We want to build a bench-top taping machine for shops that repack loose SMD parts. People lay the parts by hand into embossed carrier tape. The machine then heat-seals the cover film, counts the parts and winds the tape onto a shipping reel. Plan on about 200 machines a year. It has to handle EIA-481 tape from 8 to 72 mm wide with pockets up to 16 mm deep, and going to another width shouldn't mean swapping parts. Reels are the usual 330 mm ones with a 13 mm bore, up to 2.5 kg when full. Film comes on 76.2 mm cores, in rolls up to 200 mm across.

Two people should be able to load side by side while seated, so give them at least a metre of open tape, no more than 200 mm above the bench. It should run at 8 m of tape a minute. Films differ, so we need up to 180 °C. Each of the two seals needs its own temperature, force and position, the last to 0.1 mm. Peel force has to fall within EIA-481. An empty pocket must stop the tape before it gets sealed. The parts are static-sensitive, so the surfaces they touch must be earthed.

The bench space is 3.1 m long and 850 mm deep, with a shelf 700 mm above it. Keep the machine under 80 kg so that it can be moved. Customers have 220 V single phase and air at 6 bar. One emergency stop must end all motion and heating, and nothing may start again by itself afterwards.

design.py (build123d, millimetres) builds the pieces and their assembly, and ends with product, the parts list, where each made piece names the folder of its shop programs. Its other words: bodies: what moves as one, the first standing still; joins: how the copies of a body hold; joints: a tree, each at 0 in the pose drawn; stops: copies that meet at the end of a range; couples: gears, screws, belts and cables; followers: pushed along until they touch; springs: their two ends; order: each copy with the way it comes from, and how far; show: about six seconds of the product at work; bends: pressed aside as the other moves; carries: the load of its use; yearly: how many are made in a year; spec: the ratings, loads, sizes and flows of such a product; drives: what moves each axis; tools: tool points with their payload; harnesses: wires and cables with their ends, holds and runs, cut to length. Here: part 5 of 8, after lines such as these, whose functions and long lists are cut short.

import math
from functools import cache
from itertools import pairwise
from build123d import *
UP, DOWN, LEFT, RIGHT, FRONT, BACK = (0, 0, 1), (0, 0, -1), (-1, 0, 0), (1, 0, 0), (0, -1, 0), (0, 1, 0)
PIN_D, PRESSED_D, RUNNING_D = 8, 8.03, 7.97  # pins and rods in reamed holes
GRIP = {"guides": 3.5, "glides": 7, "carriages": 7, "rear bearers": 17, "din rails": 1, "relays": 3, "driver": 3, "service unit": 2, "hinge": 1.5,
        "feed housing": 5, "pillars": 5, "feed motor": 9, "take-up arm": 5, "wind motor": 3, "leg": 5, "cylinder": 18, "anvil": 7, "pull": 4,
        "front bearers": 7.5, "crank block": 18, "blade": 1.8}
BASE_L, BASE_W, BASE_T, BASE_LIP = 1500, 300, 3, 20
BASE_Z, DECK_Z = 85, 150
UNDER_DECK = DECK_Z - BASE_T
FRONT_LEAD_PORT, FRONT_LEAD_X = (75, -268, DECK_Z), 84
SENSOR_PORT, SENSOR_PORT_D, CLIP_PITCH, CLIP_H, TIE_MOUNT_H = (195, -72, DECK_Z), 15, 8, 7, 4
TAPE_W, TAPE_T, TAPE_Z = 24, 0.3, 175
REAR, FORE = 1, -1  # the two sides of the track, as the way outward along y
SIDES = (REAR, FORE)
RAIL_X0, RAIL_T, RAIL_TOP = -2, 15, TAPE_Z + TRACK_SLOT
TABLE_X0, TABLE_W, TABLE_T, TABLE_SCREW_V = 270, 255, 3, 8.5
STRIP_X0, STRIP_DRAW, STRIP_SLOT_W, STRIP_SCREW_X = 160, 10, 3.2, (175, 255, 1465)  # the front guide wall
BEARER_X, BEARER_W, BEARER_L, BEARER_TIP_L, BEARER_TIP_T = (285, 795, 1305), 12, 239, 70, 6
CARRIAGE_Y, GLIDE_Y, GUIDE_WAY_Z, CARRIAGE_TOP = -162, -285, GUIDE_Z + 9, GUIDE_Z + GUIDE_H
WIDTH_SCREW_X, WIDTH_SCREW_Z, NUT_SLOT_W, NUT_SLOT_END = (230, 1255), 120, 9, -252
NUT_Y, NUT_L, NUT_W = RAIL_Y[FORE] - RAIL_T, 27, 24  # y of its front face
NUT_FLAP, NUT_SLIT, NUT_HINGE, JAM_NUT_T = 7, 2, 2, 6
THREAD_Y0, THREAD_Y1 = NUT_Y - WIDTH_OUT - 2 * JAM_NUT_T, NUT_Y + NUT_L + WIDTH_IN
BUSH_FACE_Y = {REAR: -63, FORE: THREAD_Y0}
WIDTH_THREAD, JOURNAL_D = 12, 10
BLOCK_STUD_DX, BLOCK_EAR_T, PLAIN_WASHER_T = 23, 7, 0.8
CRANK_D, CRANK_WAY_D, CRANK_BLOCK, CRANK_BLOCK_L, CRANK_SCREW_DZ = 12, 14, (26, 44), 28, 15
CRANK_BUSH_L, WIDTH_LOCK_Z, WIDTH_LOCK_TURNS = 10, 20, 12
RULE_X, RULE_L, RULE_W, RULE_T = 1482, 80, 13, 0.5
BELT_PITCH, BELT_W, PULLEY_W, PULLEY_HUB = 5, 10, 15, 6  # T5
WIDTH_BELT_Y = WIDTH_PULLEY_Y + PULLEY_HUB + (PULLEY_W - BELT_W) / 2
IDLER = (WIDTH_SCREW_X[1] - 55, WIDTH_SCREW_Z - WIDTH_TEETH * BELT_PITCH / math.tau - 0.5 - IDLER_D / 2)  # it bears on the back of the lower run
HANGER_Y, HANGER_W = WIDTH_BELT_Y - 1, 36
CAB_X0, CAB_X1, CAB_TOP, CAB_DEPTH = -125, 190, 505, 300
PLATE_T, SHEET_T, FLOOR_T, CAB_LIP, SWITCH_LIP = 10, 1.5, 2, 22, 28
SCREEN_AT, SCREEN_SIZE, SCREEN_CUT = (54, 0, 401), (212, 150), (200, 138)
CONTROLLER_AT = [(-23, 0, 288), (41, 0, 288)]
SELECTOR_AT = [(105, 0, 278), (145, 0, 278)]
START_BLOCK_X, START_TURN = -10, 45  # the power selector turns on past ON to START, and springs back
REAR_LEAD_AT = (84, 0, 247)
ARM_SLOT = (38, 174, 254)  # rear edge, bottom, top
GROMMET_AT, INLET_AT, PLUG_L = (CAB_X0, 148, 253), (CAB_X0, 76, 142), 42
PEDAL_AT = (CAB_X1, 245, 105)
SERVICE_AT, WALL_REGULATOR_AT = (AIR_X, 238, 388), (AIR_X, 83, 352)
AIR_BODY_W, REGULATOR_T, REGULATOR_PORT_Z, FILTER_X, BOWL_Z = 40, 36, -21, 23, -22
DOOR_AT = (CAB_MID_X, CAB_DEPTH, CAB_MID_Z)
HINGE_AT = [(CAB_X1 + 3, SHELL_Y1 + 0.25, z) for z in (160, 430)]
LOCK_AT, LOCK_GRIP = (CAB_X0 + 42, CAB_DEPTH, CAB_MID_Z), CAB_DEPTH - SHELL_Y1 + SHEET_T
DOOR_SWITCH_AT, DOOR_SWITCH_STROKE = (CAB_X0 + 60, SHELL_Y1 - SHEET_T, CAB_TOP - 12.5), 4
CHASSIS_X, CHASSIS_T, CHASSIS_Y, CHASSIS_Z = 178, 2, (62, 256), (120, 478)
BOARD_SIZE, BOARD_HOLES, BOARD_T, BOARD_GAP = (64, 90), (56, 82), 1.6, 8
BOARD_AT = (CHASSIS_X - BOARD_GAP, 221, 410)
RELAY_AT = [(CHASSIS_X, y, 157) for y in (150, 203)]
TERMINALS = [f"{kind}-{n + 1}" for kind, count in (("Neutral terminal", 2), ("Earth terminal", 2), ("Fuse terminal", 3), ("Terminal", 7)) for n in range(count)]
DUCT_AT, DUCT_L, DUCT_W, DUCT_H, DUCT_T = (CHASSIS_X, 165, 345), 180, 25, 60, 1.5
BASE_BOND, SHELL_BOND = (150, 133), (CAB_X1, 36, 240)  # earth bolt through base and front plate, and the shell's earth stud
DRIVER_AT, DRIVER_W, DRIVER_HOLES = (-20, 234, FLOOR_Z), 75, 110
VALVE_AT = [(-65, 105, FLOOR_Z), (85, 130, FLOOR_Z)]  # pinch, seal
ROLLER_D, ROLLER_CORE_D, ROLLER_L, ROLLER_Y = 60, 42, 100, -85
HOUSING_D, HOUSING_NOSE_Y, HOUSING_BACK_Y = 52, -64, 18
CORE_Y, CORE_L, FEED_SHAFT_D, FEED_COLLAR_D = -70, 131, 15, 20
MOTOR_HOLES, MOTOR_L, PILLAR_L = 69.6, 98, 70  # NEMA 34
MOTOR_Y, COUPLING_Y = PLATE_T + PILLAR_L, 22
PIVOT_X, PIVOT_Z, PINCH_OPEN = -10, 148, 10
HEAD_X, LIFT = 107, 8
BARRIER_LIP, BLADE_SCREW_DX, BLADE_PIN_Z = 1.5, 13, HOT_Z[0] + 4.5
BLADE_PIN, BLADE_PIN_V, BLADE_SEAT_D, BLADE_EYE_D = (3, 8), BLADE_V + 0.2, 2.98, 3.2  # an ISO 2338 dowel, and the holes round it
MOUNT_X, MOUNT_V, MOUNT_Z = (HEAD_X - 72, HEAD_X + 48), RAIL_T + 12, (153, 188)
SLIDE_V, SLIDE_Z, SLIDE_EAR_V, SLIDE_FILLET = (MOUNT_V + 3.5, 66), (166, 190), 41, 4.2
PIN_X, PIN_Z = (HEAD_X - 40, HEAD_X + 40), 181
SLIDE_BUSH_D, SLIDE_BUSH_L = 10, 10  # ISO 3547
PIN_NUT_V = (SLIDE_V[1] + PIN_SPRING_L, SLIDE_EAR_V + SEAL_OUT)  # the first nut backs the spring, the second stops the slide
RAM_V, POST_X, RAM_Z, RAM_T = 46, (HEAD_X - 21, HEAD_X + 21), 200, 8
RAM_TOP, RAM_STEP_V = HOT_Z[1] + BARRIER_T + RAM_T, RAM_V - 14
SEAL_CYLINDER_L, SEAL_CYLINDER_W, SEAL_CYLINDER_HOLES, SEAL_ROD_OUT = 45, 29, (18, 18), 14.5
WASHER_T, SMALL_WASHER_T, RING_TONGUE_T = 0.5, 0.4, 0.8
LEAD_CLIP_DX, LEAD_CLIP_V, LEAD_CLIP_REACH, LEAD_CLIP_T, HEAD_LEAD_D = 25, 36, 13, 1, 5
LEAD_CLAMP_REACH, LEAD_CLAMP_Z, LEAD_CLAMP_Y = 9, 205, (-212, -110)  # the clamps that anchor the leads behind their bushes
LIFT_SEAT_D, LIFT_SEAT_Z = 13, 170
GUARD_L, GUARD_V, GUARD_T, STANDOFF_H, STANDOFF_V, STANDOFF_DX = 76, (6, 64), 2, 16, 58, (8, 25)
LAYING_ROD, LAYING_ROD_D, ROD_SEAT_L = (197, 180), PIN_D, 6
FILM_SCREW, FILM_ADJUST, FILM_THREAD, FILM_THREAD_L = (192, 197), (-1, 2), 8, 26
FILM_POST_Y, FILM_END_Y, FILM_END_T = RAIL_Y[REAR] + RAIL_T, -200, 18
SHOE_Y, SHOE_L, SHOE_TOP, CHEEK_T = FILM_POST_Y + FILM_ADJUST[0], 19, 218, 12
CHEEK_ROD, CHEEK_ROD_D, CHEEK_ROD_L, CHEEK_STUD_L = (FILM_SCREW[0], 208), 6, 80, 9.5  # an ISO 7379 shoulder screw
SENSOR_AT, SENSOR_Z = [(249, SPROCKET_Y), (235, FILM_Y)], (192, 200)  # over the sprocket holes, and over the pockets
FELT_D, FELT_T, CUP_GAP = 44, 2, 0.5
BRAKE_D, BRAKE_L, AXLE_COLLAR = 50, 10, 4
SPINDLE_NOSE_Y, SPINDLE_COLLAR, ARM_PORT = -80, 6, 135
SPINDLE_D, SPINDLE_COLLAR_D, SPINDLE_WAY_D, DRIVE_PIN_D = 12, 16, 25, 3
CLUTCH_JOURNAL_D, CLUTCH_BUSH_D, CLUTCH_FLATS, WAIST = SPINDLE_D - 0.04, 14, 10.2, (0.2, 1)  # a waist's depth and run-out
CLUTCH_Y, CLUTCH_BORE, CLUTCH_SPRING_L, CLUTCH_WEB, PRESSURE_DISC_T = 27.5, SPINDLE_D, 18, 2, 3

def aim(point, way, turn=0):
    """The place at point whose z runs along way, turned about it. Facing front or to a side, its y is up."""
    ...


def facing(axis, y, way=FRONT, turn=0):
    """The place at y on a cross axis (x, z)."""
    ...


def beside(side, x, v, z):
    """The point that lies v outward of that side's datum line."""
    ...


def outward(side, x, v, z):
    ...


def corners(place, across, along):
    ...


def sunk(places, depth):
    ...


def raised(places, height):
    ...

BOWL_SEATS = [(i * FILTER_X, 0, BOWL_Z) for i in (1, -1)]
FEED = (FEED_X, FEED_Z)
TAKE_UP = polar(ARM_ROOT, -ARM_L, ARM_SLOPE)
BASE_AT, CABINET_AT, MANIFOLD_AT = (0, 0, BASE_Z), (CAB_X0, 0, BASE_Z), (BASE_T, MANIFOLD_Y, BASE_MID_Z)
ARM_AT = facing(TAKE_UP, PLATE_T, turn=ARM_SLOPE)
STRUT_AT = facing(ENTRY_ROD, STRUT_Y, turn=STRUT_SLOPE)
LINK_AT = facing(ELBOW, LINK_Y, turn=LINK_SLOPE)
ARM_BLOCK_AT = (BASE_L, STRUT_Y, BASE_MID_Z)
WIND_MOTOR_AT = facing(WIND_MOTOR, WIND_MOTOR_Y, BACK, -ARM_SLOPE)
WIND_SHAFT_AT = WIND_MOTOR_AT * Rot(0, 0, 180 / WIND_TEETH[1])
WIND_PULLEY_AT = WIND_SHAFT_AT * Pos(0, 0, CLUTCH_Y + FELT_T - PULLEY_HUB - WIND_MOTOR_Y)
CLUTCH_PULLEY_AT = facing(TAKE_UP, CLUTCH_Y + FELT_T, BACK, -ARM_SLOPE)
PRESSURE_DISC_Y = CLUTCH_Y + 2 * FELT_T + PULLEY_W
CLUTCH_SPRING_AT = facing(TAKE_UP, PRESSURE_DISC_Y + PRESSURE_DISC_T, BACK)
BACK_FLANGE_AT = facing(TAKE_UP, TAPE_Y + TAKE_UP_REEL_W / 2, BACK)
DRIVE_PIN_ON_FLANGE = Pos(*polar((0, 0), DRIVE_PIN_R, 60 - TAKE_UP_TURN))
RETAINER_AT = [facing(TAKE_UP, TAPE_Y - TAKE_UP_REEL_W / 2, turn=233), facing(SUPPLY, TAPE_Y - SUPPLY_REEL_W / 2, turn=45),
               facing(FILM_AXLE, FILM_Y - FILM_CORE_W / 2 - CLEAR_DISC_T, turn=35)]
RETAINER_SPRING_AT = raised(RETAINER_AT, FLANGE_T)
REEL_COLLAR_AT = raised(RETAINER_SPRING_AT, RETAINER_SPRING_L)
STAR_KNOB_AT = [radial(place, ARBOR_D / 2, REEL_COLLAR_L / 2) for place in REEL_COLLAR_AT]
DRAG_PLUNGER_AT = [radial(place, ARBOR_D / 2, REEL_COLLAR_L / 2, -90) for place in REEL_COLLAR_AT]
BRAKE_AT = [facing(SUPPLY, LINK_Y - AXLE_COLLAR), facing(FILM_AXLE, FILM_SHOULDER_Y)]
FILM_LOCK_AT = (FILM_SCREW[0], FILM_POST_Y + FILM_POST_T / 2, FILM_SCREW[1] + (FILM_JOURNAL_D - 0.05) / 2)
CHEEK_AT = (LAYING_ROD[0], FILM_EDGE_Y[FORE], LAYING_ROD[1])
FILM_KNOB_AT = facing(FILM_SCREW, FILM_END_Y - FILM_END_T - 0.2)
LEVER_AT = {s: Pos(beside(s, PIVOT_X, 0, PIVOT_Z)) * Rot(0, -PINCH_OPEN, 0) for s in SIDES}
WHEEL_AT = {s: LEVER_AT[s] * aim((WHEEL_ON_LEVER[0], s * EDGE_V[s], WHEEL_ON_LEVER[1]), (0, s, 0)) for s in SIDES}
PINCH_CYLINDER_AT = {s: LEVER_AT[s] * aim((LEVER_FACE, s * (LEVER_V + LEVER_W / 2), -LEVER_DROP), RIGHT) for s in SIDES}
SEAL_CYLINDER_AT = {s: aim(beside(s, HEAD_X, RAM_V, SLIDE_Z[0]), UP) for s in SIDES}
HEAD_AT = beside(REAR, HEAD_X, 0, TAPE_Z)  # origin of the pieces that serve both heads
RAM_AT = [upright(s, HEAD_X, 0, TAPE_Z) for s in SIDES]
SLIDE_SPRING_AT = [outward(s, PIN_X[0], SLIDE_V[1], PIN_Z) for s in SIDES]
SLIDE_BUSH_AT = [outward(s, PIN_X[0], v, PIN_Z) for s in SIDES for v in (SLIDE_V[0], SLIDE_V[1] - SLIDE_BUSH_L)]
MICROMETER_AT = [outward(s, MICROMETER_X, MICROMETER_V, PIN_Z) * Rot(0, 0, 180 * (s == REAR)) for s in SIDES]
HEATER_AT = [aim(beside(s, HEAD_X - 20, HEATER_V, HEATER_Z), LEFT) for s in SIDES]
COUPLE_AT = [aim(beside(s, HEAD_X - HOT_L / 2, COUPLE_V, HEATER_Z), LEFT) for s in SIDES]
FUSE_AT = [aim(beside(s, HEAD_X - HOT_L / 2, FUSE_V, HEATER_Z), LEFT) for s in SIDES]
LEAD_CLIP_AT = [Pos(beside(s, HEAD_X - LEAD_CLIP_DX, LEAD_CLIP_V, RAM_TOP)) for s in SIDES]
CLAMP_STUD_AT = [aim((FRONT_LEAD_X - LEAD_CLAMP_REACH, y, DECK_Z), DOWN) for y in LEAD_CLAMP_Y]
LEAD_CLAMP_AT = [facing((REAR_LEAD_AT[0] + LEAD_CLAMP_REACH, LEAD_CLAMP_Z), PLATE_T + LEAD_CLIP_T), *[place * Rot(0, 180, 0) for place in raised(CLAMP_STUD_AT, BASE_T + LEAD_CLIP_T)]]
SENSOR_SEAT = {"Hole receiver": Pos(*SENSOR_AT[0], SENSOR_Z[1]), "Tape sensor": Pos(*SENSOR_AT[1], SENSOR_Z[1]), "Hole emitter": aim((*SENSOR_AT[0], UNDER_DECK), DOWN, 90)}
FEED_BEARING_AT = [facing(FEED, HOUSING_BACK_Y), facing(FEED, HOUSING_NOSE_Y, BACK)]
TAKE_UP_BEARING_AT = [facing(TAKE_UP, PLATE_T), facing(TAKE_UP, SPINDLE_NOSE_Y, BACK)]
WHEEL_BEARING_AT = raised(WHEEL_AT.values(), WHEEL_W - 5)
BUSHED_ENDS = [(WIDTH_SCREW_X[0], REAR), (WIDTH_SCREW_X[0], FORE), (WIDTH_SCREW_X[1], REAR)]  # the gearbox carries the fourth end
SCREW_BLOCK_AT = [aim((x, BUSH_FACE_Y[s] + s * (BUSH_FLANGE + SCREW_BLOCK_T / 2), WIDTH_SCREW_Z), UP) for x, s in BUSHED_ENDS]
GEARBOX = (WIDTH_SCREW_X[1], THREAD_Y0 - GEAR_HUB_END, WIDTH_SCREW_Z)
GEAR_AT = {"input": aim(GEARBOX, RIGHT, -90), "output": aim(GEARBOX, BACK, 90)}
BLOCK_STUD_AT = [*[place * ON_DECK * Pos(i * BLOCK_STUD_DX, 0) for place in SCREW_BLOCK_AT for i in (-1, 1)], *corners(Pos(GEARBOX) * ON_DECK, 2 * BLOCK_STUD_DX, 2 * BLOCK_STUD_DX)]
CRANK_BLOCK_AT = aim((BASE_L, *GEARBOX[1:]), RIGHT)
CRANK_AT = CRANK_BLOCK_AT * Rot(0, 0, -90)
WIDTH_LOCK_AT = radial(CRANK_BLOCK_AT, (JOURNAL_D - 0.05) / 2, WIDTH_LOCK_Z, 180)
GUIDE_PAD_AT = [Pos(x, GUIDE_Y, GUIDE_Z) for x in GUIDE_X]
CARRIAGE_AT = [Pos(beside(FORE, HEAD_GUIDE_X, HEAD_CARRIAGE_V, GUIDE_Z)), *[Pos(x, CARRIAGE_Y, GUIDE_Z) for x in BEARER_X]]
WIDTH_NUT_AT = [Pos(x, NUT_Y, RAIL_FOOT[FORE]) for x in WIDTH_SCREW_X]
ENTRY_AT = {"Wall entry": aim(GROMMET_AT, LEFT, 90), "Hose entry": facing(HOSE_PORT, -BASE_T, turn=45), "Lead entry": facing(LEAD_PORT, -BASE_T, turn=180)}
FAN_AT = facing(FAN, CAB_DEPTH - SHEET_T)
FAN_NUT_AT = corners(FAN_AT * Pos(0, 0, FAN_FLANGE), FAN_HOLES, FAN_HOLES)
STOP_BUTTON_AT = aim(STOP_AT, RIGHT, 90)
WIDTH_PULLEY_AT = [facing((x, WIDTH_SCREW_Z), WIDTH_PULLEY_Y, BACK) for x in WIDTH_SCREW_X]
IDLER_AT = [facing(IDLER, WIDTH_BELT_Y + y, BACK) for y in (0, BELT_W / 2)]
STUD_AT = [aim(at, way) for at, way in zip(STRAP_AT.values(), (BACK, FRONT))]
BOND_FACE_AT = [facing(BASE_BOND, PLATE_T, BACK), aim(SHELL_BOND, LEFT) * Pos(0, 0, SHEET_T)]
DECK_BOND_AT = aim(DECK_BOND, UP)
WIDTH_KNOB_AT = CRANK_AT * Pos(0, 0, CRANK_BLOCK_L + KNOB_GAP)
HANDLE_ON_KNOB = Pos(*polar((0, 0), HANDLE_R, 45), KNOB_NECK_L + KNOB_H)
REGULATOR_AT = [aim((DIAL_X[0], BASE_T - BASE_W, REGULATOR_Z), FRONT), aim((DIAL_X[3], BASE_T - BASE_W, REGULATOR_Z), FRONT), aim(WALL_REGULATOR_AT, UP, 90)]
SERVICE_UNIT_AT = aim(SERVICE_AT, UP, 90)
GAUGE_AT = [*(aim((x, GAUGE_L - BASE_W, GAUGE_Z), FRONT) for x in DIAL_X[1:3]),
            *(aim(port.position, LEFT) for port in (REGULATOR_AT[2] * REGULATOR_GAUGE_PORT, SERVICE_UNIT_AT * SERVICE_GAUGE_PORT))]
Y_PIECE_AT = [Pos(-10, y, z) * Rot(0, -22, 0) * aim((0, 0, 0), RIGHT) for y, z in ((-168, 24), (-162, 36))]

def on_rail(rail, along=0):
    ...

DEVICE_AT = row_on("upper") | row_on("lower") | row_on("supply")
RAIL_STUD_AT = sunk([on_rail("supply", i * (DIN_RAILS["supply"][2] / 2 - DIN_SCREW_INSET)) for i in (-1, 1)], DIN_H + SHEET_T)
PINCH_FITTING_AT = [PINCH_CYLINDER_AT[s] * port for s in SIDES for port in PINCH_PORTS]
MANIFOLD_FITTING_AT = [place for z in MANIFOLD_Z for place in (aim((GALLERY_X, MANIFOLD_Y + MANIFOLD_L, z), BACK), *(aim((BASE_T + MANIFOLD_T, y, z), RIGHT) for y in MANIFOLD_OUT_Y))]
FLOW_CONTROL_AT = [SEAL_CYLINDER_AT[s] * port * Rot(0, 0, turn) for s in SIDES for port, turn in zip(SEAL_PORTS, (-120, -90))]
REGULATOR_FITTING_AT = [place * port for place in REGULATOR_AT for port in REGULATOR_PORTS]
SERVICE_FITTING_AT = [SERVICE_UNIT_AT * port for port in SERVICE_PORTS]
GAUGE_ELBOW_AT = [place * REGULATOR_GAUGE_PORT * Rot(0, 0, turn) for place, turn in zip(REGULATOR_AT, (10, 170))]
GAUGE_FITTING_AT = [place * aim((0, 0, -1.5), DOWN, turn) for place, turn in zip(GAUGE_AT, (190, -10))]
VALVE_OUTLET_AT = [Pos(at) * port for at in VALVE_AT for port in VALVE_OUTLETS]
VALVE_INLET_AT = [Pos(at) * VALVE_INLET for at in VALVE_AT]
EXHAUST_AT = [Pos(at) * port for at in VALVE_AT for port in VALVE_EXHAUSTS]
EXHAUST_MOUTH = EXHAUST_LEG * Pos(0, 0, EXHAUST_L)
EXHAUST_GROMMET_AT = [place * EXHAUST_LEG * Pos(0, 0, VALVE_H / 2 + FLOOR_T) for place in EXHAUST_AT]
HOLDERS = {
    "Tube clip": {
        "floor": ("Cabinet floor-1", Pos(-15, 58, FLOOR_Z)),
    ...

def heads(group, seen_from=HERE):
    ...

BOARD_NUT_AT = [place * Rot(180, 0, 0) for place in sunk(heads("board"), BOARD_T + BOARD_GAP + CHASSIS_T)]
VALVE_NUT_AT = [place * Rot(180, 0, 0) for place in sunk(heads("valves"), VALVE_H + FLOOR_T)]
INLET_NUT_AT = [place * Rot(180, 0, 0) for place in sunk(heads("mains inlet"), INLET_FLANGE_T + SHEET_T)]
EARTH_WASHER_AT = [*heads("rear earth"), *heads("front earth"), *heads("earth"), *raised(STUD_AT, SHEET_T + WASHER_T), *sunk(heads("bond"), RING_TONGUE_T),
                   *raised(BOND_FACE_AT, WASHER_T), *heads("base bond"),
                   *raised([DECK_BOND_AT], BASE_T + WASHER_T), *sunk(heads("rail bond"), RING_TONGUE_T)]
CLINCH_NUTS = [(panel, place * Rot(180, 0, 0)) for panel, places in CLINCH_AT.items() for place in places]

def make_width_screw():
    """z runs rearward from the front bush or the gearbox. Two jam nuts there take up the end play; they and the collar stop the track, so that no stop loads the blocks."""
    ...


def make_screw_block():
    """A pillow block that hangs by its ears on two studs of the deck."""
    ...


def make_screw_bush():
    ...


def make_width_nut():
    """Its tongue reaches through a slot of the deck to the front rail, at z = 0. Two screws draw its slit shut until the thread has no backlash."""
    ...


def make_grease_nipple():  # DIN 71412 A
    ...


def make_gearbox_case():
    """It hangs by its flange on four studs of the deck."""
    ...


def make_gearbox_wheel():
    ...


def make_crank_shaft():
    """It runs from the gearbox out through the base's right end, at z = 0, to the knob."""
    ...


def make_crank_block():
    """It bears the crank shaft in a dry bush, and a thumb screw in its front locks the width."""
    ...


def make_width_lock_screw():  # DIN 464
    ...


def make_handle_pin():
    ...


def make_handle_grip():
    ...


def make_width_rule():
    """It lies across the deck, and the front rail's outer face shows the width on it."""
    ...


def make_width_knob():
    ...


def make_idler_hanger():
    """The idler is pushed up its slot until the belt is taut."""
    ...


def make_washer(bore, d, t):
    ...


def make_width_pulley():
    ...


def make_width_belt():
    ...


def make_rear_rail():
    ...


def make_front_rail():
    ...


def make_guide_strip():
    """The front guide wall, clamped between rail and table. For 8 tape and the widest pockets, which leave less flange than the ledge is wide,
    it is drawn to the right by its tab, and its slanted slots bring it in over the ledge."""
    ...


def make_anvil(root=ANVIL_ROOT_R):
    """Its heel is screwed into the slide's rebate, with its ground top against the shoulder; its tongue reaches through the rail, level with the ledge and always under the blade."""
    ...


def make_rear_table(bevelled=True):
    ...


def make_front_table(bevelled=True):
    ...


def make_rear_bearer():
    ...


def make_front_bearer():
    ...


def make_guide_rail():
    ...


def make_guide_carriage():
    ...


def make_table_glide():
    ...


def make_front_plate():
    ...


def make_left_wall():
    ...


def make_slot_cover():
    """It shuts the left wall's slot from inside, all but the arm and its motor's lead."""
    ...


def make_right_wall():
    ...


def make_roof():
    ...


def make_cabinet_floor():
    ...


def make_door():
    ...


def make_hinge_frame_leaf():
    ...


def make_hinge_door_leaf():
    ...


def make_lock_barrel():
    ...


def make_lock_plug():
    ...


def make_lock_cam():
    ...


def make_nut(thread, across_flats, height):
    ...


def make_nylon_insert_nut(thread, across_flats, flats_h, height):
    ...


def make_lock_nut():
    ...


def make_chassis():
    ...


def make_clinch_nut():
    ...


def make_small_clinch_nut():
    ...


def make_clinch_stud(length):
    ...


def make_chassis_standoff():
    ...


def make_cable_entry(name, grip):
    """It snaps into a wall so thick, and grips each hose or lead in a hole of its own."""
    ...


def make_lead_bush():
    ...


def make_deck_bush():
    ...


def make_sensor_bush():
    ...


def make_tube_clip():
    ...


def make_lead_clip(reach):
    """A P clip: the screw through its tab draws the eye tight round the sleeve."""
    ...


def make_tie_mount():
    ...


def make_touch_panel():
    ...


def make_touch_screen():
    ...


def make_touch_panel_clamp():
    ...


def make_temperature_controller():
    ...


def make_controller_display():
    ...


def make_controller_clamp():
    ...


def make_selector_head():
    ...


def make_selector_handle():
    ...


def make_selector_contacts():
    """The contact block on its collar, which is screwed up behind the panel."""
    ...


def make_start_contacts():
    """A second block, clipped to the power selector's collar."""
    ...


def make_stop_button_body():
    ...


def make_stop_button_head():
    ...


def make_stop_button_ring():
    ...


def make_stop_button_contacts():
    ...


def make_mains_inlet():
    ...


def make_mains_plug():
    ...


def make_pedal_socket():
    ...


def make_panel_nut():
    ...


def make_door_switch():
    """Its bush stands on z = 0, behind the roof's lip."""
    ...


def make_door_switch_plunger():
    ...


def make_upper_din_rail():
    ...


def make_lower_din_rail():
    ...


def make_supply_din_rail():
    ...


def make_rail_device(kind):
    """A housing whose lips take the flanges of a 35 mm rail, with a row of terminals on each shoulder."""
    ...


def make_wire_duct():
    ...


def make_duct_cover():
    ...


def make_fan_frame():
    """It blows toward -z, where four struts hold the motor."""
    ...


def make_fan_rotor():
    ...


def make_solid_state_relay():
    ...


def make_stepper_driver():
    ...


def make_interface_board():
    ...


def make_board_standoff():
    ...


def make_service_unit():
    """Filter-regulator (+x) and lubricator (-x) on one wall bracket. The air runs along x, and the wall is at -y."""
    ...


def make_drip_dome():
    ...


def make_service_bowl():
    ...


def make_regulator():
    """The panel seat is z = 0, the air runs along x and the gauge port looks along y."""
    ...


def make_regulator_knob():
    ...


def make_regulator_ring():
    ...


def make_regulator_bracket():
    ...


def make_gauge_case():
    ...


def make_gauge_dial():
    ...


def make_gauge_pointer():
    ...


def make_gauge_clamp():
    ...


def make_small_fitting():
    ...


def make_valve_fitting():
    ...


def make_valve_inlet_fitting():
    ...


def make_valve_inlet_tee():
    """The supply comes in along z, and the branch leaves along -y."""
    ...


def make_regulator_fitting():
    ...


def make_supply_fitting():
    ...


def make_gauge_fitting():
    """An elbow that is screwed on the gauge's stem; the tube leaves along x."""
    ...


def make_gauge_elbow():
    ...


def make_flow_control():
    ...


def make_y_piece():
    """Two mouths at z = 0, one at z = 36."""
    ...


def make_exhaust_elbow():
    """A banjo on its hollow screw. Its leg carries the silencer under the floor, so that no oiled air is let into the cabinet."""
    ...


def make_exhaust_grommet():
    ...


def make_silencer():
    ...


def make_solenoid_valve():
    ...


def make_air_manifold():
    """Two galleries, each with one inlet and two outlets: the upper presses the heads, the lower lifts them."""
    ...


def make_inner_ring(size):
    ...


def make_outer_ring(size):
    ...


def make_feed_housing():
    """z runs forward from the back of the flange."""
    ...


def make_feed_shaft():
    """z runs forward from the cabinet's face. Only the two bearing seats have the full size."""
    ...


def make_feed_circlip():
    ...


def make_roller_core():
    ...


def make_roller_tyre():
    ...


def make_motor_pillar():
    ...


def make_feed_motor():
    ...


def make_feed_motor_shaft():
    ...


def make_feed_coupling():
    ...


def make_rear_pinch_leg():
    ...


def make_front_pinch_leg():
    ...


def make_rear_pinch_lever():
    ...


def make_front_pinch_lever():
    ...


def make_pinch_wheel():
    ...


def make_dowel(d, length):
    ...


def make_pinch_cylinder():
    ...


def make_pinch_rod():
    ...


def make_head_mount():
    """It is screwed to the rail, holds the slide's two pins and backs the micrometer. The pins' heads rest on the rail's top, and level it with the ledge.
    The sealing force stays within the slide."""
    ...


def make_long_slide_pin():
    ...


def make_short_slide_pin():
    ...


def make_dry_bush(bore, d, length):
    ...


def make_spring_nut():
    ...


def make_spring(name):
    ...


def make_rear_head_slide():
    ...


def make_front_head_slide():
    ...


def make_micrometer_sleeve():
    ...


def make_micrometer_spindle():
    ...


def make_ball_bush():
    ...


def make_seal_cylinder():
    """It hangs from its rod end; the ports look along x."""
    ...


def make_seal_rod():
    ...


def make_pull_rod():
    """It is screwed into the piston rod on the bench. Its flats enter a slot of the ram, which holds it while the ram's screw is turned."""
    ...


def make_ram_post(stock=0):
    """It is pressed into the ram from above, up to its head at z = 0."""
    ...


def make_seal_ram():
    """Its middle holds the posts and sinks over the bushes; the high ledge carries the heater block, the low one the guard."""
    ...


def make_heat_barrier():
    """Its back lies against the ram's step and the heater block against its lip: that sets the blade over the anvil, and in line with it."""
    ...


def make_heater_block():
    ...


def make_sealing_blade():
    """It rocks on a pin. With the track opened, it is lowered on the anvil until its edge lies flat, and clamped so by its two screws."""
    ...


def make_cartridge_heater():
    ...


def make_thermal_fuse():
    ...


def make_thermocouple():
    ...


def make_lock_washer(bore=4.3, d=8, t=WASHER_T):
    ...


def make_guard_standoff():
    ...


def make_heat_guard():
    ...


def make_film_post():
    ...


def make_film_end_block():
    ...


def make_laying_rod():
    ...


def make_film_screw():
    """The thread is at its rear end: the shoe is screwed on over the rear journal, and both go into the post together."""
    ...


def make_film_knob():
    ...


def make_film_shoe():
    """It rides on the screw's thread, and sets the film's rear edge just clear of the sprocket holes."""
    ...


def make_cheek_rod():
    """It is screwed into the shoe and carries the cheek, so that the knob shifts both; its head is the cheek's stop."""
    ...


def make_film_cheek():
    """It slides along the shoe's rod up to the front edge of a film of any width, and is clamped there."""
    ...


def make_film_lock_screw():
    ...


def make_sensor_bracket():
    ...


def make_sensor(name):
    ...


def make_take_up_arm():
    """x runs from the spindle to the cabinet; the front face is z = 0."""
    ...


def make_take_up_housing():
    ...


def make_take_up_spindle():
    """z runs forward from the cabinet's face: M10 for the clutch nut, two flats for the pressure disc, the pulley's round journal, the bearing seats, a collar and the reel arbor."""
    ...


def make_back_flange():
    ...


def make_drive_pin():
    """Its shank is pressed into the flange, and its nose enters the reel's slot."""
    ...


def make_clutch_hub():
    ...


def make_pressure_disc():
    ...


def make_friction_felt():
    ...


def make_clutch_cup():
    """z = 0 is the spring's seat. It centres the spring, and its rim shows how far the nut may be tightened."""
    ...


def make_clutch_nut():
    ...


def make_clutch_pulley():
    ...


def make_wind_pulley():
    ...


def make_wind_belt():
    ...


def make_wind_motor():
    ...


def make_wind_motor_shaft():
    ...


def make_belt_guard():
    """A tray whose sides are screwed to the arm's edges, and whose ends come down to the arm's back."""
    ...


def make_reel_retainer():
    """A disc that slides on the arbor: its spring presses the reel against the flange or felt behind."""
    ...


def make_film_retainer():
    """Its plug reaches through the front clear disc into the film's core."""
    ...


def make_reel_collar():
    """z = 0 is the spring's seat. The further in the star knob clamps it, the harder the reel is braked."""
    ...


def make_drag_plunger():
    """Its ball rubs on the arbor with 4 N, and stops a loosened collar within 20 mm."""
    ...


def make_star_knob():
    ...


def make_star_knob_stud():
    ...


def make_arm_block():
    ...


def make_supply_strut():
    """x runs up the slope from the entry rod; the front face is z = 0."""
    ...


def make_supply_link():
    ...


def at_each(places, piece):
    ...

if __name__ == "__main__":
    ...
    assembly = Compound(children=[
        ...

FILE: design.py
        *at_each([facing((x, WIDTH_SCREW_Z), THREAD_Y0, BACK) for x in WIDTH_SCREW_X], make_width_screw()),  # Width screw
        *at_each(SCREW_BLOCK_AT, make_screw_block()),  # Screw block
        *at_each([facing((x, WIDTH_SCREW_Z), BUSH_FACE_Y[s], (0, s, 0)) for x, s in BUSHED_ENDS], make_screw_bush()),  # Screw bush
        *at_each(WIDTH_NUT_AT, make_width_nut()),  # Width nut
        *at_each([facing((x, WIDTH_SCREW_Z), THREAD_Y0 + y, BACK) for x in WIDTH_SCREW_X for y in (0, JAM_NUT_T)], make_nut(WIDTH_THREAD, 18, JAM_NUT_T)),  # Jam nut
        *at_each([aim((x, NUT_Y + (NUT_L - NUT_FLAP - NUT_SLIT) / 2, WIDTH_SCREW_Z - NUT_W / 2), DOWN) for x in WIDTH_SCREW_X], make_grease_nipple()),  # Grease nipple
        *at_each(BLOCK_STUD_AT, make_clinch_stud(16)),  # Block stud
        *at_each(raised(BLOCK_STUD_AT, BASE_T + BLOCK_EAR_T), make_washer(4.3, 9, PLAIN_WASHER_T)),  # Block washer
        *at_each(raised(BLOCK_STUD_AT, BASE_T + BLOCK_EAR_T + PLAIN_WASHER_T), make_nut(4, 7, 3.2)),  # Block nut
        Pos(GEARBOX) * make_gearbox_case(),  # Gearbox case-1
        GEAR_AT["input"] * make_gearbox_wheel(),  # Gearbox input-1
        GEAR_AT["output"] * make_gearbox_wheel(),  # Gearbox output-1
        CRANK_AT * make_crank_shaft(),  # Crank shaft-1
        CRANK_BLOCK_AT * make_crank_block(),  # Crank block-1
        CRANK_BLOCK_AT * make_dry_bush(JOURNAL_D, CRANK_D, CRANK_BUSH_L),  # Crank bush-1
        WIDTH_LOCK_AT * make_width_lock_screw(),  # Width lock screw-1
        WIDTH_KNOB_AT * make_width_knob(),  # Width knob-1
        WIDTH_KNOB_AT * HANDLE_ON_KNOB * make_handle_pin(),  # Handle pin-1
        WIDTH_KNOB_AT * HANDLE_ON_KNOB * make_handle_grip(),  # Handle grip-1
        Pos(beside(FORE, RULE_X, RAIL_T - TAPE_W, DECK_Z)) * make_width_rule(),  # Width rule-1
        *at_each(WIDTH_PULLEY_AT, make_width_pulley()),  # Width pulley
        facing((WIDTH_SCREW_X[0], WIDTH_SCREW_Z), WIDTH_BELT_Y, BACK) * make_width_belt(),  # Width belt-1
        Pos(IDLER[0], HANGER_Y, UNDER_DECK) * make_idler_hanger(),  # Idler hanger-1
        *at_each(IDLER_AT, make_outer_ring("625")),  # Idler bearing outer ring
        *at_each(IDLER_AT, make_inner_ring("625")),  # Idler bearing inner ring
        *at_each([facing(IDLER, HANGER_Y, BACK), facing(IDLER, HANGER_Y - BASE_T)], make_washer(5.2, 8, 1)),  # Idler shim
        facing(IDLER, HANGER_Y - BASE_T - 1) * make_nut(5, 8, 4.7),  # Idler nut-1
        Pos(beside(REAR, 0, 0, TAPE_Z)) * make_rear_rail(),  # Rear rail-1
        Pos(beside(FORE, 0, 0, TAPE_Z)) * make_front_rail(),  # Front rail-1
        Pos(beside(FORE, STRIP_X0, 0, TAPE_Z)) * make_guide_strip(),  # Guide strip-1
        *at_each(RAM_AT, make_anvil()),  # Anvil
        Pos(beside(REAR, TABLE_X0, 0, RAIL_TOP)) * make_rear_table(),  # Rear table-1
        Pos(beside(FORE, TABLE_X0, 0, RAIL_TOP)) * make_front_table(),  # Front table-1
        *at_each([Pos(beside(REAR, x, RAIL_T, RAIL_TOP)) for x in BEARER_X], make_rear_bearer()),  # Rear bearer
        *at_each([Pos(beside(FORE, x, RAIL_T, RAIL_TOP)) for x in BEARER_X], make_front_bearer()),  # Front bearer
        *at_each(GUIDE_PAD_AT, make_guide_rail()),  # Guide rail
        *at_each(CARRIAGE_AT, make_guide_carriage()),  # Guide carriage
        *at_each([Pos(x, GLIDE_Y, DECK_Z) for x in BEARER_X], make_table_glide()),  # Table glide
        Pos(CABINET_AT) * make_front_plate(),  # Front plate-1
        Pos(CABINET_AT) * make_left_wall(),  # Left wall-1
        Pos(CAB_X1, 0, BASE_Z) * make_right_wall(),  # Right wall-1
        Pos(CAB_X0, 0, CAB_TOP) * make_roof(),  # Roof-1
        Pos(CABINET_AT) * make_cabinet_floor(),  # Cabinet floor-1
        Pos(DOOR_AT) * make_door(),  # Door-1
        *at_each(map(Pos, HINGE_AT), make_hinge_frame_leaf()),  # Hinge frame leaf
        *at_each(map(Pos, HINGE_AT), make_hinge_door_leaf()),  # Hinge door leaf
        *at_each(heads("hinge frame") + heads("hinge door"), make_lock_washer()),  # Hinge lock washer
        aim(LOCK_AT, BACK) * make_lock_barrel(),  # Lock barrel-1
        aim(LOCK_AT, BACK) * make_lock_plug(),  # Lock plug-1
        aim(LOCK_AT, BACK) * make_lock_cam(),  # Lock cam-1
        aim(LOCK_AT, BACK) * Pos(0, 0, -SHEET_T - 3) * make_lock_nut(),  # Lock nut-1
        FAN_AT * make_fan_frame(),  # Fan frame-1
        FAN_AT * make_fan_rotor(),  # Fan rotor-1
        *at_each(FAN_NUT_AT, make_nylon_insert_nut(4, 7, 3.2, 5)),  # Fan nut
        Pos(CHASSIS_X, CHASSIS_Y[0], CHASSIS_Z[0]) * make_chassis(),  # Chassis-1
        *at_each(sunk(heads("chassis"), CAB_X1 - CHASSIS_X), make_chassis_standoff()),  # Chassis standoff
        *at_each([place for _, place in CLINCH_NUTS], make_clinch_nut()),  # Clinch nut
        ENTRY_AT["Wall entry"] * make_cable_entry("Wall entry", SHEET_T),  # Wall entry-1
        ENTRY_AT["Hose entry"] * make_cable_entry("Hose entry", BASE_T),  # Hose entry-1
        ENTRY_AT["Lead entry"] * make_cable_entry("Lead entry", BASE_T),  # Lead entry-1
        Pos(CAB_X0 + SHEET_T, PLATE_T, ARM_SLOT[2]) * make_slot_cover(),  # Slot cover-1
        *at_each([aim(REAR_LEAD_AT, FRONT), ARM_AT * Pos(ARM_PORT, 0)], make_lead_bush()),  # Lead bush
        Pos(FRONT_LEAD_PORT) * make_deck_bush(),  # Deck bush-1
        Pos(SENSOR_PORT) * make_sensor_bush(),  # Sensor bush-1
        *at_each([place for _, place in HOLDERS["Tube clip"].values()], make_tube_clip()),  # Tube clip
        *at_each([place for _, place in HOLDERS["Tie mount"].values()], make_tie_mount()),  # Tie mount
        aim(SCREEN_AT, FRONT) * make_touch_panel(),  # Touch panel-1
        aim(SCREEN_AT, FRONT) * Pos(0, 4, 3.5) * make_touch_screen(),  # Touch screen-1
        *at_each([aim(SCREEN_AT, FRONT, turn) * Pos(u, (SCREEN_CUT[1] - 1) / 2) for turn in (0, 180) for u in (-60, 60)], make_touch_panel_clamp()),  # Touch panel clamp
        *at_each([aim(at, FRONT) for at in CONTROLLER_AT], make_temperature_controller()),  # Temperature controller
        *at_each([aim(at, FRONT) for at in CONTROLLER_AT], make_controller_display()),  # Controller display
        *at_each([aim(at, FRONT) for at in CONTROLLER_AT], make_controller_clamp()),  # Controller clamp
        aim(SELECTOR_AT[0], FRONT) * make_selector_head(),  # Selector head-1
        aim(SELECTOR_AT[0], FRONT, 45) * make_selector_handle(),  # Selector handle-1
        aim(SELECTOR_AT[0], FRONT) * make_selector_contacts(),  # Selector contacts-1
        aim(SELECTOR_AT[1], FRONT) * make_selector_head(),  # Power selector head-1
        aim(SELECTOR_AT[1], FRONT, -45) * make_selector_handle(),  # Power selector handle-1
        aim(SELECTOR_AT[1], FRONT) * make_selector_contacts(),  # Power selector contacts-1
        aim(SELECTOR_AT[1], FRONT) * Pos(START_BLOCK_X, 0) * make_start_contacts(),  # Start contacts-1
        STOP_BUTTON_AT * make_stop_button_body(),  # Stop button body-1
        STOP_BUTTON_AT * make_stop_button_head(),  # Stop button head-1
        STOP_BUTTON_AT * make_stop_button_ring(),  # Stop button ring-1
        STOP_BUTTON_AT * make_stop_button_contacts(),  # Stop button contacts-1
        aim(INLET_AT, LEFT) * make_mains_inlet(),  # Mains inlet-1
        aim(INLET_AT, LEFT) * make_mains_plug(),  # Mains plug-1
        aim(PEDAL_AT, RIGHT) * make_pedal_socket(),  # Pedal socket-1
        aim(PEDAL_AT, RIGHT) * Pos(0, 0, -SHEET_T - 2.5) * make_panel_nut(),  # Pedal socket nut-1
        aim(DOOR_SWITCH_AT, BACK) * make_door_switch(),  # Door switch-1
        aim(DOOR_SWITCH_AT, BACK) * make_door_switch_plunger(),  # Door switch plunger-1
        aim(DOOR_SWITCH_AT, BACK) * Pos(0, 0, SHEET_T) * make_panel_nut(),  # Door switch nut-1
        *at_each([*STUD_AT, aim(SHELL_BOND, LEFT), DECK_BOND_AT], make_clinch_stud(10)),  # Earth stud
        *at_each(raised(raised(STUD_AT, SHEET_T) + BOND_FACE_AT + raised([DECK_BOND_AT], BASE_T), WASHER_T + RING_TONGUE_T), make_nut(4, 7, 3.2)),  # Earth nut
        *at_each(BOARD_NUT_AT, make_small_clinch_nut()),  # Board clinch nut
        *at_each(VALVE_NUT_AT, make_small_clinch_nut()),  # Valve clinch nut
        *at_each(INLET_NUT_AT, make_small_clinch_nut()),  # Inlet clinch nut
        on_rail("upper") * make_upper_din_rail(),  # Upper DIN rail-1
        on_rail("lower") * make_lower_din_rail(),  # Lower DIN rail-1
        on_rail("supply") * make_supply_din_rail(),  # Supply DIN rail-1
        *at_each(RAIL_STUD_AT, make_clinch_stud(10)),  # Rail stud
        *at_each(raised(RAIL_STUD_AT, SHEET_T + GRIP["din rails"]), make_nut(4, 7, 3.2)),  # Rail nut
        DEVICE_AT["PLC-1"] * make_rail_device("PLC"),  # PLC-1
        DEVICE_AT["Power supply-1"] * make_rail_device("Power supply"),  # Power supply-1
        DEVICE_AT["Contactor-1"] * make_rail_device("Contactor"),  # Contactor-1
        DEVICE_AT["Breaker-1"] * make_rail_device("Breaker"),  # Breaker-1
        *at_each([DEVICE_AT[copy] for copy in TERMINALS[:2]], make_rail_device("Terminal")),  # Neutral terminal
        *at_each([DEVICE_AT[copy] for copy in TERMINALS[2:4]], make_rail_device("Terminal")),  # Earth terminal
        *at_each([DEVICE_AT[copy] for copy in TERMINALS[4:7]], make_rail_device("Fuse terminal")),  # Fuse terminal
        *at_each([DEVICE_AT[copy] for copy in TERMINALS[7:]], make_rail_device("Terminal")),  # Terminal
        *at_each([DEVICE_AT[f"End stop-{n + 1}"] for n in range(6)], make_rail_device("End stop")),  # End stop
        aim(DUCT_AT, LEFT) * make_wire_duct(),  # Wire duct-1
        aim(DUCT_AT, LEFT) * make_duct_cover(),  # Duct cover-1
        *at_each([aim(at, LEFT) for at in RELAY_AT], make_solid_state_relay()),  # Solid state relay
        Pos(DRIVER_AT) * make_stepper_driver(),  # Stepper driver-1
        aim(BOARD_AT, LEFT) * make_interface_board(),  # Interface board-1
        *at_each(sunk(heads("board"), BOARD_T + BOARD_GAP), make_board_standoff()),  # Board standoff
        SERVICE_UNIT_AT * make_service_unit(),  # Service unit-1
        *at_each([SERVICE_UNIT_AT * Pos(at) for at in BOWL_SEATS], make_service_bowl()),  # Service bowl
        SERVICE_UNIT_AT * Pos(-FILTER_X, 0) * make_drip_dome(),  # Drip dome-1
        *at_each(REGULATOR_AT, make_regulator()),  # Regulator
        *at_each(REGULATOR_AT, make_regulator_knob()),  # Regulator knob
        *at_each([*raised(REGULATOR_AT, BASE_T), SERVICE_UNIT_AT * Pos(FILTER_X, 0, 22)], make_regulator_ring()),  # Regulator ring
        Pos(WALL_REGULATOR_AT) * make_regulator_bracket(),  # Regulator bracket-1
        *at_each(GAUGE_AT, make_gauge_case()),  # Gauge case
        *at_each(GAUGE_AT, make_gauge_dial()),  # Gauge dial
        *at_each([place * Rot(0, 0, 135) for place in GAUGE_AT], make_gauge_pointer()),  # Gauge pointer
        *at_each(GAUGE_AT[:2], make_gauge_clamp()),  # Gauge clamp
        *at_each(GAUGE_FITTING_AT, make_gauge_fitting()),  # Gauge fitting
        *at_each(GAUGE_ELBOW_AT, make_gauge_elbow()),  # Gauge elbow
        *at_each(PINCH_FITTING_AT + MANIFOLD_FITTING_AT, make_small_fitting()),  # Small fitting
        *at_each(REGULATOR_FITTING_AT[:4], make_regulator_fitting()),  # Regulator fitting
        *at_each(REGULATOR_FITTING_AT[4:] + SERVICE_FITTING_AT, make_supply_fitting()),  # Supply fitting
        *at_each(FLOW_CONTROL_AT, make_flow_control()),  # Flow control
        *at_each(Y_PIECE_AT, make_y_piece()),  # Y piece
        *at_each(map(Pos, VALVE_AT), make_solenoid_valve()),  # Solenoid valve
        *at_each(VALVE_OUTLET_AT, make_valve_fitting()),  # Valve fitting
        VALVE_INLET_AT[0] * make_valve_inlet_fitting(),  # Valve inlet fitting-1
        VALVE_INLET_AT[1] * make_valve_inlet_tee(),  # Valve inlet tee-1
        *at_each(EXHAUST_AT, make_exhaust_elbow()),  # Exhaust elbow
        *at_each(EXHAUST_GROMMET_AT, make_exhaust_grommet()),  # Exhaust grommet
        *at_each([place * EXHAUST_MOUTH for place in EXHAUST_AT], make_silencer()),  # Silencer
        Pos(MANIFOLD_AT) * make_air_manifold(),  # Air manifold-1
        facing(FEED, HOUSING_BACK_Y) * make_feed_housing(),  # Feed housing-1
        *at_each(FEED_BEARING_AT, make_outer_ring("6002")),  # Feed bearing outer ring
        *at_each(FEED_BEARING_AT, make_inner_ring("6002")),  # Feed bearing inner ring
        facing(FEED, 0) * make_feed_shaft(),  # Feed shaft-1
        facing(FEED, HOUSING_BACK_Y, BACK) * make_feed_circlip(),  # Feed circlip-1
        facing(FEED, CORE_Y) * make_roller_core(),  # Roller core-1
        facing(FEED, ROLLER_Y) * make_roller_tyre(),  # Roller tyre-1
        *at_each(corners(facing(FEED, PLATE_T, BACK), MOTOR_HOLES, MOTOR_HOLES), make_motor_pillar()),  # Motor pillar
        facing(FEED, MOTOR_Y) * make_feed_motor(),  # Feed motor-1
        facing(FEED, MOTOR_Y) * make_feed_motor_shaft(),  # Feed motor shaft-1
        facing(FEED, COUPLING_Y, BACK) * make_feed_coupling(),  # Feed coupling-1
        Pos(beside(REAR, PIVOT_X, 0, PIVOT_Z)) * make_rear_pinch_leg(),  # Rear pinch leg-1
        Pos(beside(FORE, PIVOT_X, 0, PIVOT_Z)) * make_front_pinch_leg(),  # Front pinch leg-1
        LEVER_AT[REAR] * make_rear_pinch_lever(),  # Rear pinch lever-1
        LEVER_AT[FORE] * make_front_pinch_lever(),  # Front pinch lever-1
        *at_each([outward(s, PIVOT_X, 0.2, PIVOT_Z) for s in SIDES], make_dowel(5, 18)),  # Pivot pin

        *at_each(WHEEL_AT.values(), make_pinch_wheel()),  # Pinch wheel
        *at_each(WHEEL_BEARING_AT, make_outer_ring("625")),  # Wheel bearing outer ring
        *at_each(WHEEL_BEARING_AT, make_inner_ring("625")),  # Wheel bearing inner ring
        *at_each(PINCH_CYLINDER_AT.values(), make_pinch_cylinder()),  # Pinch cylinder
        *at_each(PINCH_CYLINDER_AT.values(), make_pinch_rod()),  # Pinch rod
        *at_each([Pos(HEAD_AT), Pos(beside(FORE, HEAD_X, RAIL_T + MOUNT_V, TAPE_Z))], make_head_mount()),  # Head mount
        *at_each([outward(s, PIN_X[0], MOUNT_V, PIN_Z) for s in SIDES], make_long_slide_pin()),  # Long slide pin
        *at_each([outward(s, PIN_X[1], MOUNT_V, PIN_Z) for s in SIDES], make_short_slide_pin()),  # Short slide pin
        *at_each(SLIDE_SPRING_AT, make_spring("Slide spring")),  # Slide spring
        *at_each([outward(s, x, v, PIN_Z) for s in SIDES for x, v in zip(PIN_X, PIN_NUT_V)], make_spring_nut()),  # Spring nut
        *at_each(SLIDE_BUSH_AT, make_dry_bush(PIN_D, SLIDE_BUSH_D, SLIDE_BUSH_L)),  # Slide bush
        Pos(beside(REAR, HEAD_X, 0, TAPE_Z)) * make_rear_head_slide(),  # Rear head slide-1
        Pos(beside(FORE, HEAD_X, 0, TAPE_Z)) * make_front_head_slide(),  # Front head slide-1
        *at_each(MICROMETER_AT, make_micrometer_sleeve()),  # Micrometer sleeve
        *at_each(MICROMETER_AT, make_micrometer_spindle()),  # Micrometer spindle
        *at_each([Pos(beside(s, x, RAM_V, SLIDE_Z[0])) for s in SIDES for x in POST_X], make_ball_bush()),  # Ball bush
        *at_each(SEAL_CYLINDER_AT.values(), make_seal_cylinder()),  # Seal cylinder
        *at_each(SEAL_CYLINDER_AT.values(), make_seal_rod()),  # Seal rod
        *at_each(raised(SEAL_CYLINDER_AT.values(), SEAL_ROD_OUT), make_pull_rod()),  # Pull rod
        *at_each([Pos(beside(s, HEAD_X, RAM_V, LIFT_SEAT_Z)) for s in SIDES], make_spring("Lift spring")),  # Lift spring
        *at_each([Pos(beside(s, x, RAM_V, RAM_TOP)) for s in SIDES for x in POST_X], make_ram_post()),  # Ram post
        *at_each(RAM_AT, make_seal_ram()),  # Seal ram
        *at_each(RAM_AT, make_heat_barrier()),  # Heat barrier
        *at_each(RAM_AT, make_heater_block()),  # Heater block
        *at_each(RAM_AT, make_sealing_blade()),  # Sealing blade
        *at_each([outward(s, HEAD_X, BLADE_PIN_V, BLADE_PIN_Z) for s in SIDES], make_dowel(*BLADE_PIN)),  # Blade pin
        *at_each(EARTH_WASHER_AT, make_lock_washer()),  # Earth lock washer
        *at_each(heads("rear heater block") + heads("front heater block"), make_lock_washer(3.2, 6, SMALL_WASHER_T)),  # Heater lock washer
        *at_each(HEATER_AT, make_cartridge_heater()),  # Cartridge heater
        *at_each(COUPLE_AT, make_thermocouple()),  # Thermocouple
        *at_each(FUSE_AT, make_thermal_fuse()),  # Thermal fuse
        *at_each(LEAD_CLIP_AT, make_lead_clip(LEAD_CLIP_REACH)),  # Lead clip
        *at_each(LEAD_CLAMP_AT, make_lead_clip(LEAD_CLAMP_REACH)),  # Lead clamp
        *at_each(CLAMP_STUD_AT, make_clinch_stud(12)),  # Clamp stud
        *at_each(raised(CLAMP_STUD_AT, BASE_T + LEAD_CLIP_T), make_nylon_insert_nut(4, 7, 3.2, 5)),  # Clamp nut
        *at_each(sunk(heads("rear guard") + heads("front guard"), GUARD_T + STANDOFF_H), make_guard_standoff()),  # Guard standoff
        *at_each([aim(beside(s, HEAD_X, 0, RAM_Z + RAM_T + STANDOFF_H + GUARD_T / 2), (0, 0, s)) for s in SIDES], make_heat_guard()),  # Heat guard
        Pos(LAYING_ROD[0], FILM_POST_Y, LAYING_ROD[1]) * make_film_post(),  # Film post-1
        Pos(LAYING_ROD[0], FILM_END_Y, LAYING_ROD[1]) * make_film_end_block(),  # Film end block-1
        facing(LAYING_ROD, FILM_POST_Y) * make_laying_rod(),  # Laying rod-1
        facing(FILM_SCREW, FILM_POST_Y) * make_film_screw(),  # Film screw-1
        FILM_KNOB_AT * make_film_knob(),  # Film knob-1
        Pos(LAYING_ROD[0], SHOE_Y, LAYING_ROD[1]) * make_film_shoe(),  # Film shoe-1
        facing(CHEEK_ROD, SHOE_Y - SHOE_L) * make_cheek_rod(),  # Cheek rod-1
        Pos(CHEEK_AT) * make_film_cheek(),  # Film cheek-1
        Pos(FILM_LOCK_AT) * make_film_lock_screw(),  # Film lock screw-1
        Pos(SENSOR_AT[0][0], FILM_POST_Y, TAPE_Z) * make_sensor_bracket(),  # Sensor bracket-1
        SENSOR_SEAT["Tape sensor"] * make_sensor("Tape sensor"),  # Tape sensor-1
        SENSOR_SEAT["Hole receiver"] * make_sensor("Hole receiver"),  # Hole receiver-1
        SENSOR_SEAT["Hole emitter"] * make_sensor("Hole emitter"),  # Hole emitter-1
        aim((*SENSOR_AT[1], SENSOR_Z[0]), DOWN) * make_nut(5, 8, 2.5),  # Sensor nut-1
        ARM_AT * make_take_up_arm(),  # Take-up arm-1
        facing(TAKE_UP, PLATE_T) * make_take_up_housing(),  # Take-up housing-1
        *at_each(TAKE_UP_BEARING_AT, make_outer_ring("6001")),  # Take-up bearing outer ring
        *at_each(TAKE_UP_BEARING_AT, make_inner_ring("6001")),  # Take-up bearing inner ring
        facing(TAKE_UP, 0) * make_take_up_spindle(),  # Take-up spindle-1
        BACK_FLANGE_AT * make_back_flange(),  # Back flange-1
        BACK_FLANGE_AT * DRIVE_PIN_ON_FLANGE * make_drive_pin(),  # Drive pin-1
        facing(TAKE_UP, CLUTCH_Y, BACK) * make_clutch_hub(),  # Clutch hub-1
        CLUTCH_PULLEY_AT * make_clutch_pulley(),  # Clutch pulley-1
        CLUTCH_PULLEY_AT * make_dry_bush(SPINDLE_D, CLUTCH_BUSH_D, PULLEY_W),  # Clutch bush-1
        facing(TAKE_UP, PRESSURE_DISC_Y, BACK) * make_pressure_disc(),  # Pressure disc-1
        CLUTCH_SPRING_AT * make_spring("Clutch spring"),  # Clutch spring-1
        CLUTCH_SPRING_AT * Pos(0, 0, CLUTCH_SPRING_L) * make_clutch_cup(),  # Clutch cup-1
        CLUTCH_SPRING_AT * Pos(0, 0, CLUTCH_SPRING_L + CLUTCH_WEB) * make_clutch_nut(),  # Clutch nut-1
        *at_each([CLUTCH_PULLEY_AT * Pos(0, 0, z) for z in (-FELT_T, PULLEY_W)] + raised(BRAKE_AT, BRAKE_L), make_friction_felt()),  # Friction felt
        WIND_MOTOR_AT * make_wind_motor(),  # Wind motor-1
        WIND_SHAFT_AT * make_wind_motor_shaft(),  # Wind motor shaft-1
        WIND_PULLEY_AT * make_wind_pulley(),  # Wind pulley-1
        CLUTCH_PULLEY_AT * Pos(0, 0, (PULLEY_W - BELT_W) / 2) * make_wind_belt(),  # Wind belt-1
        ARM_AT * make_belt_guard(),  # Belt guard-1
        *at_each(RETAINER_AT[:2], make_reel_retainer()),  # Reel retainer
        RETAINER_AT[2] * make_film_retainer(),  # Film retainer-1
        *at_each(RETAINER_SPRING_AT, make_spring("Retainer spring")),  # Retainer spring
        *at_each(REEL_COLLAR_AT, make_reel_collar()),  # Reel collar
        *at_each(STAR_KNOB_AT, make_star_knob()),  # Star knob
        *at_each(STAR_KNOB_AT, make_star_knob_stud()),  # Star knob stud
        *at_each(DRAG_PLUNGER_AT, make_drag_plunger()),  # Drag plunger
        Pos(ARM_BLOCK_AT) * make_arm_block(),  # Arm block-1
        STRUT_AT * make_supply_strut(),  # Supply strut-1
        LINK_AT * make_supply_link(),  # Supply link-1
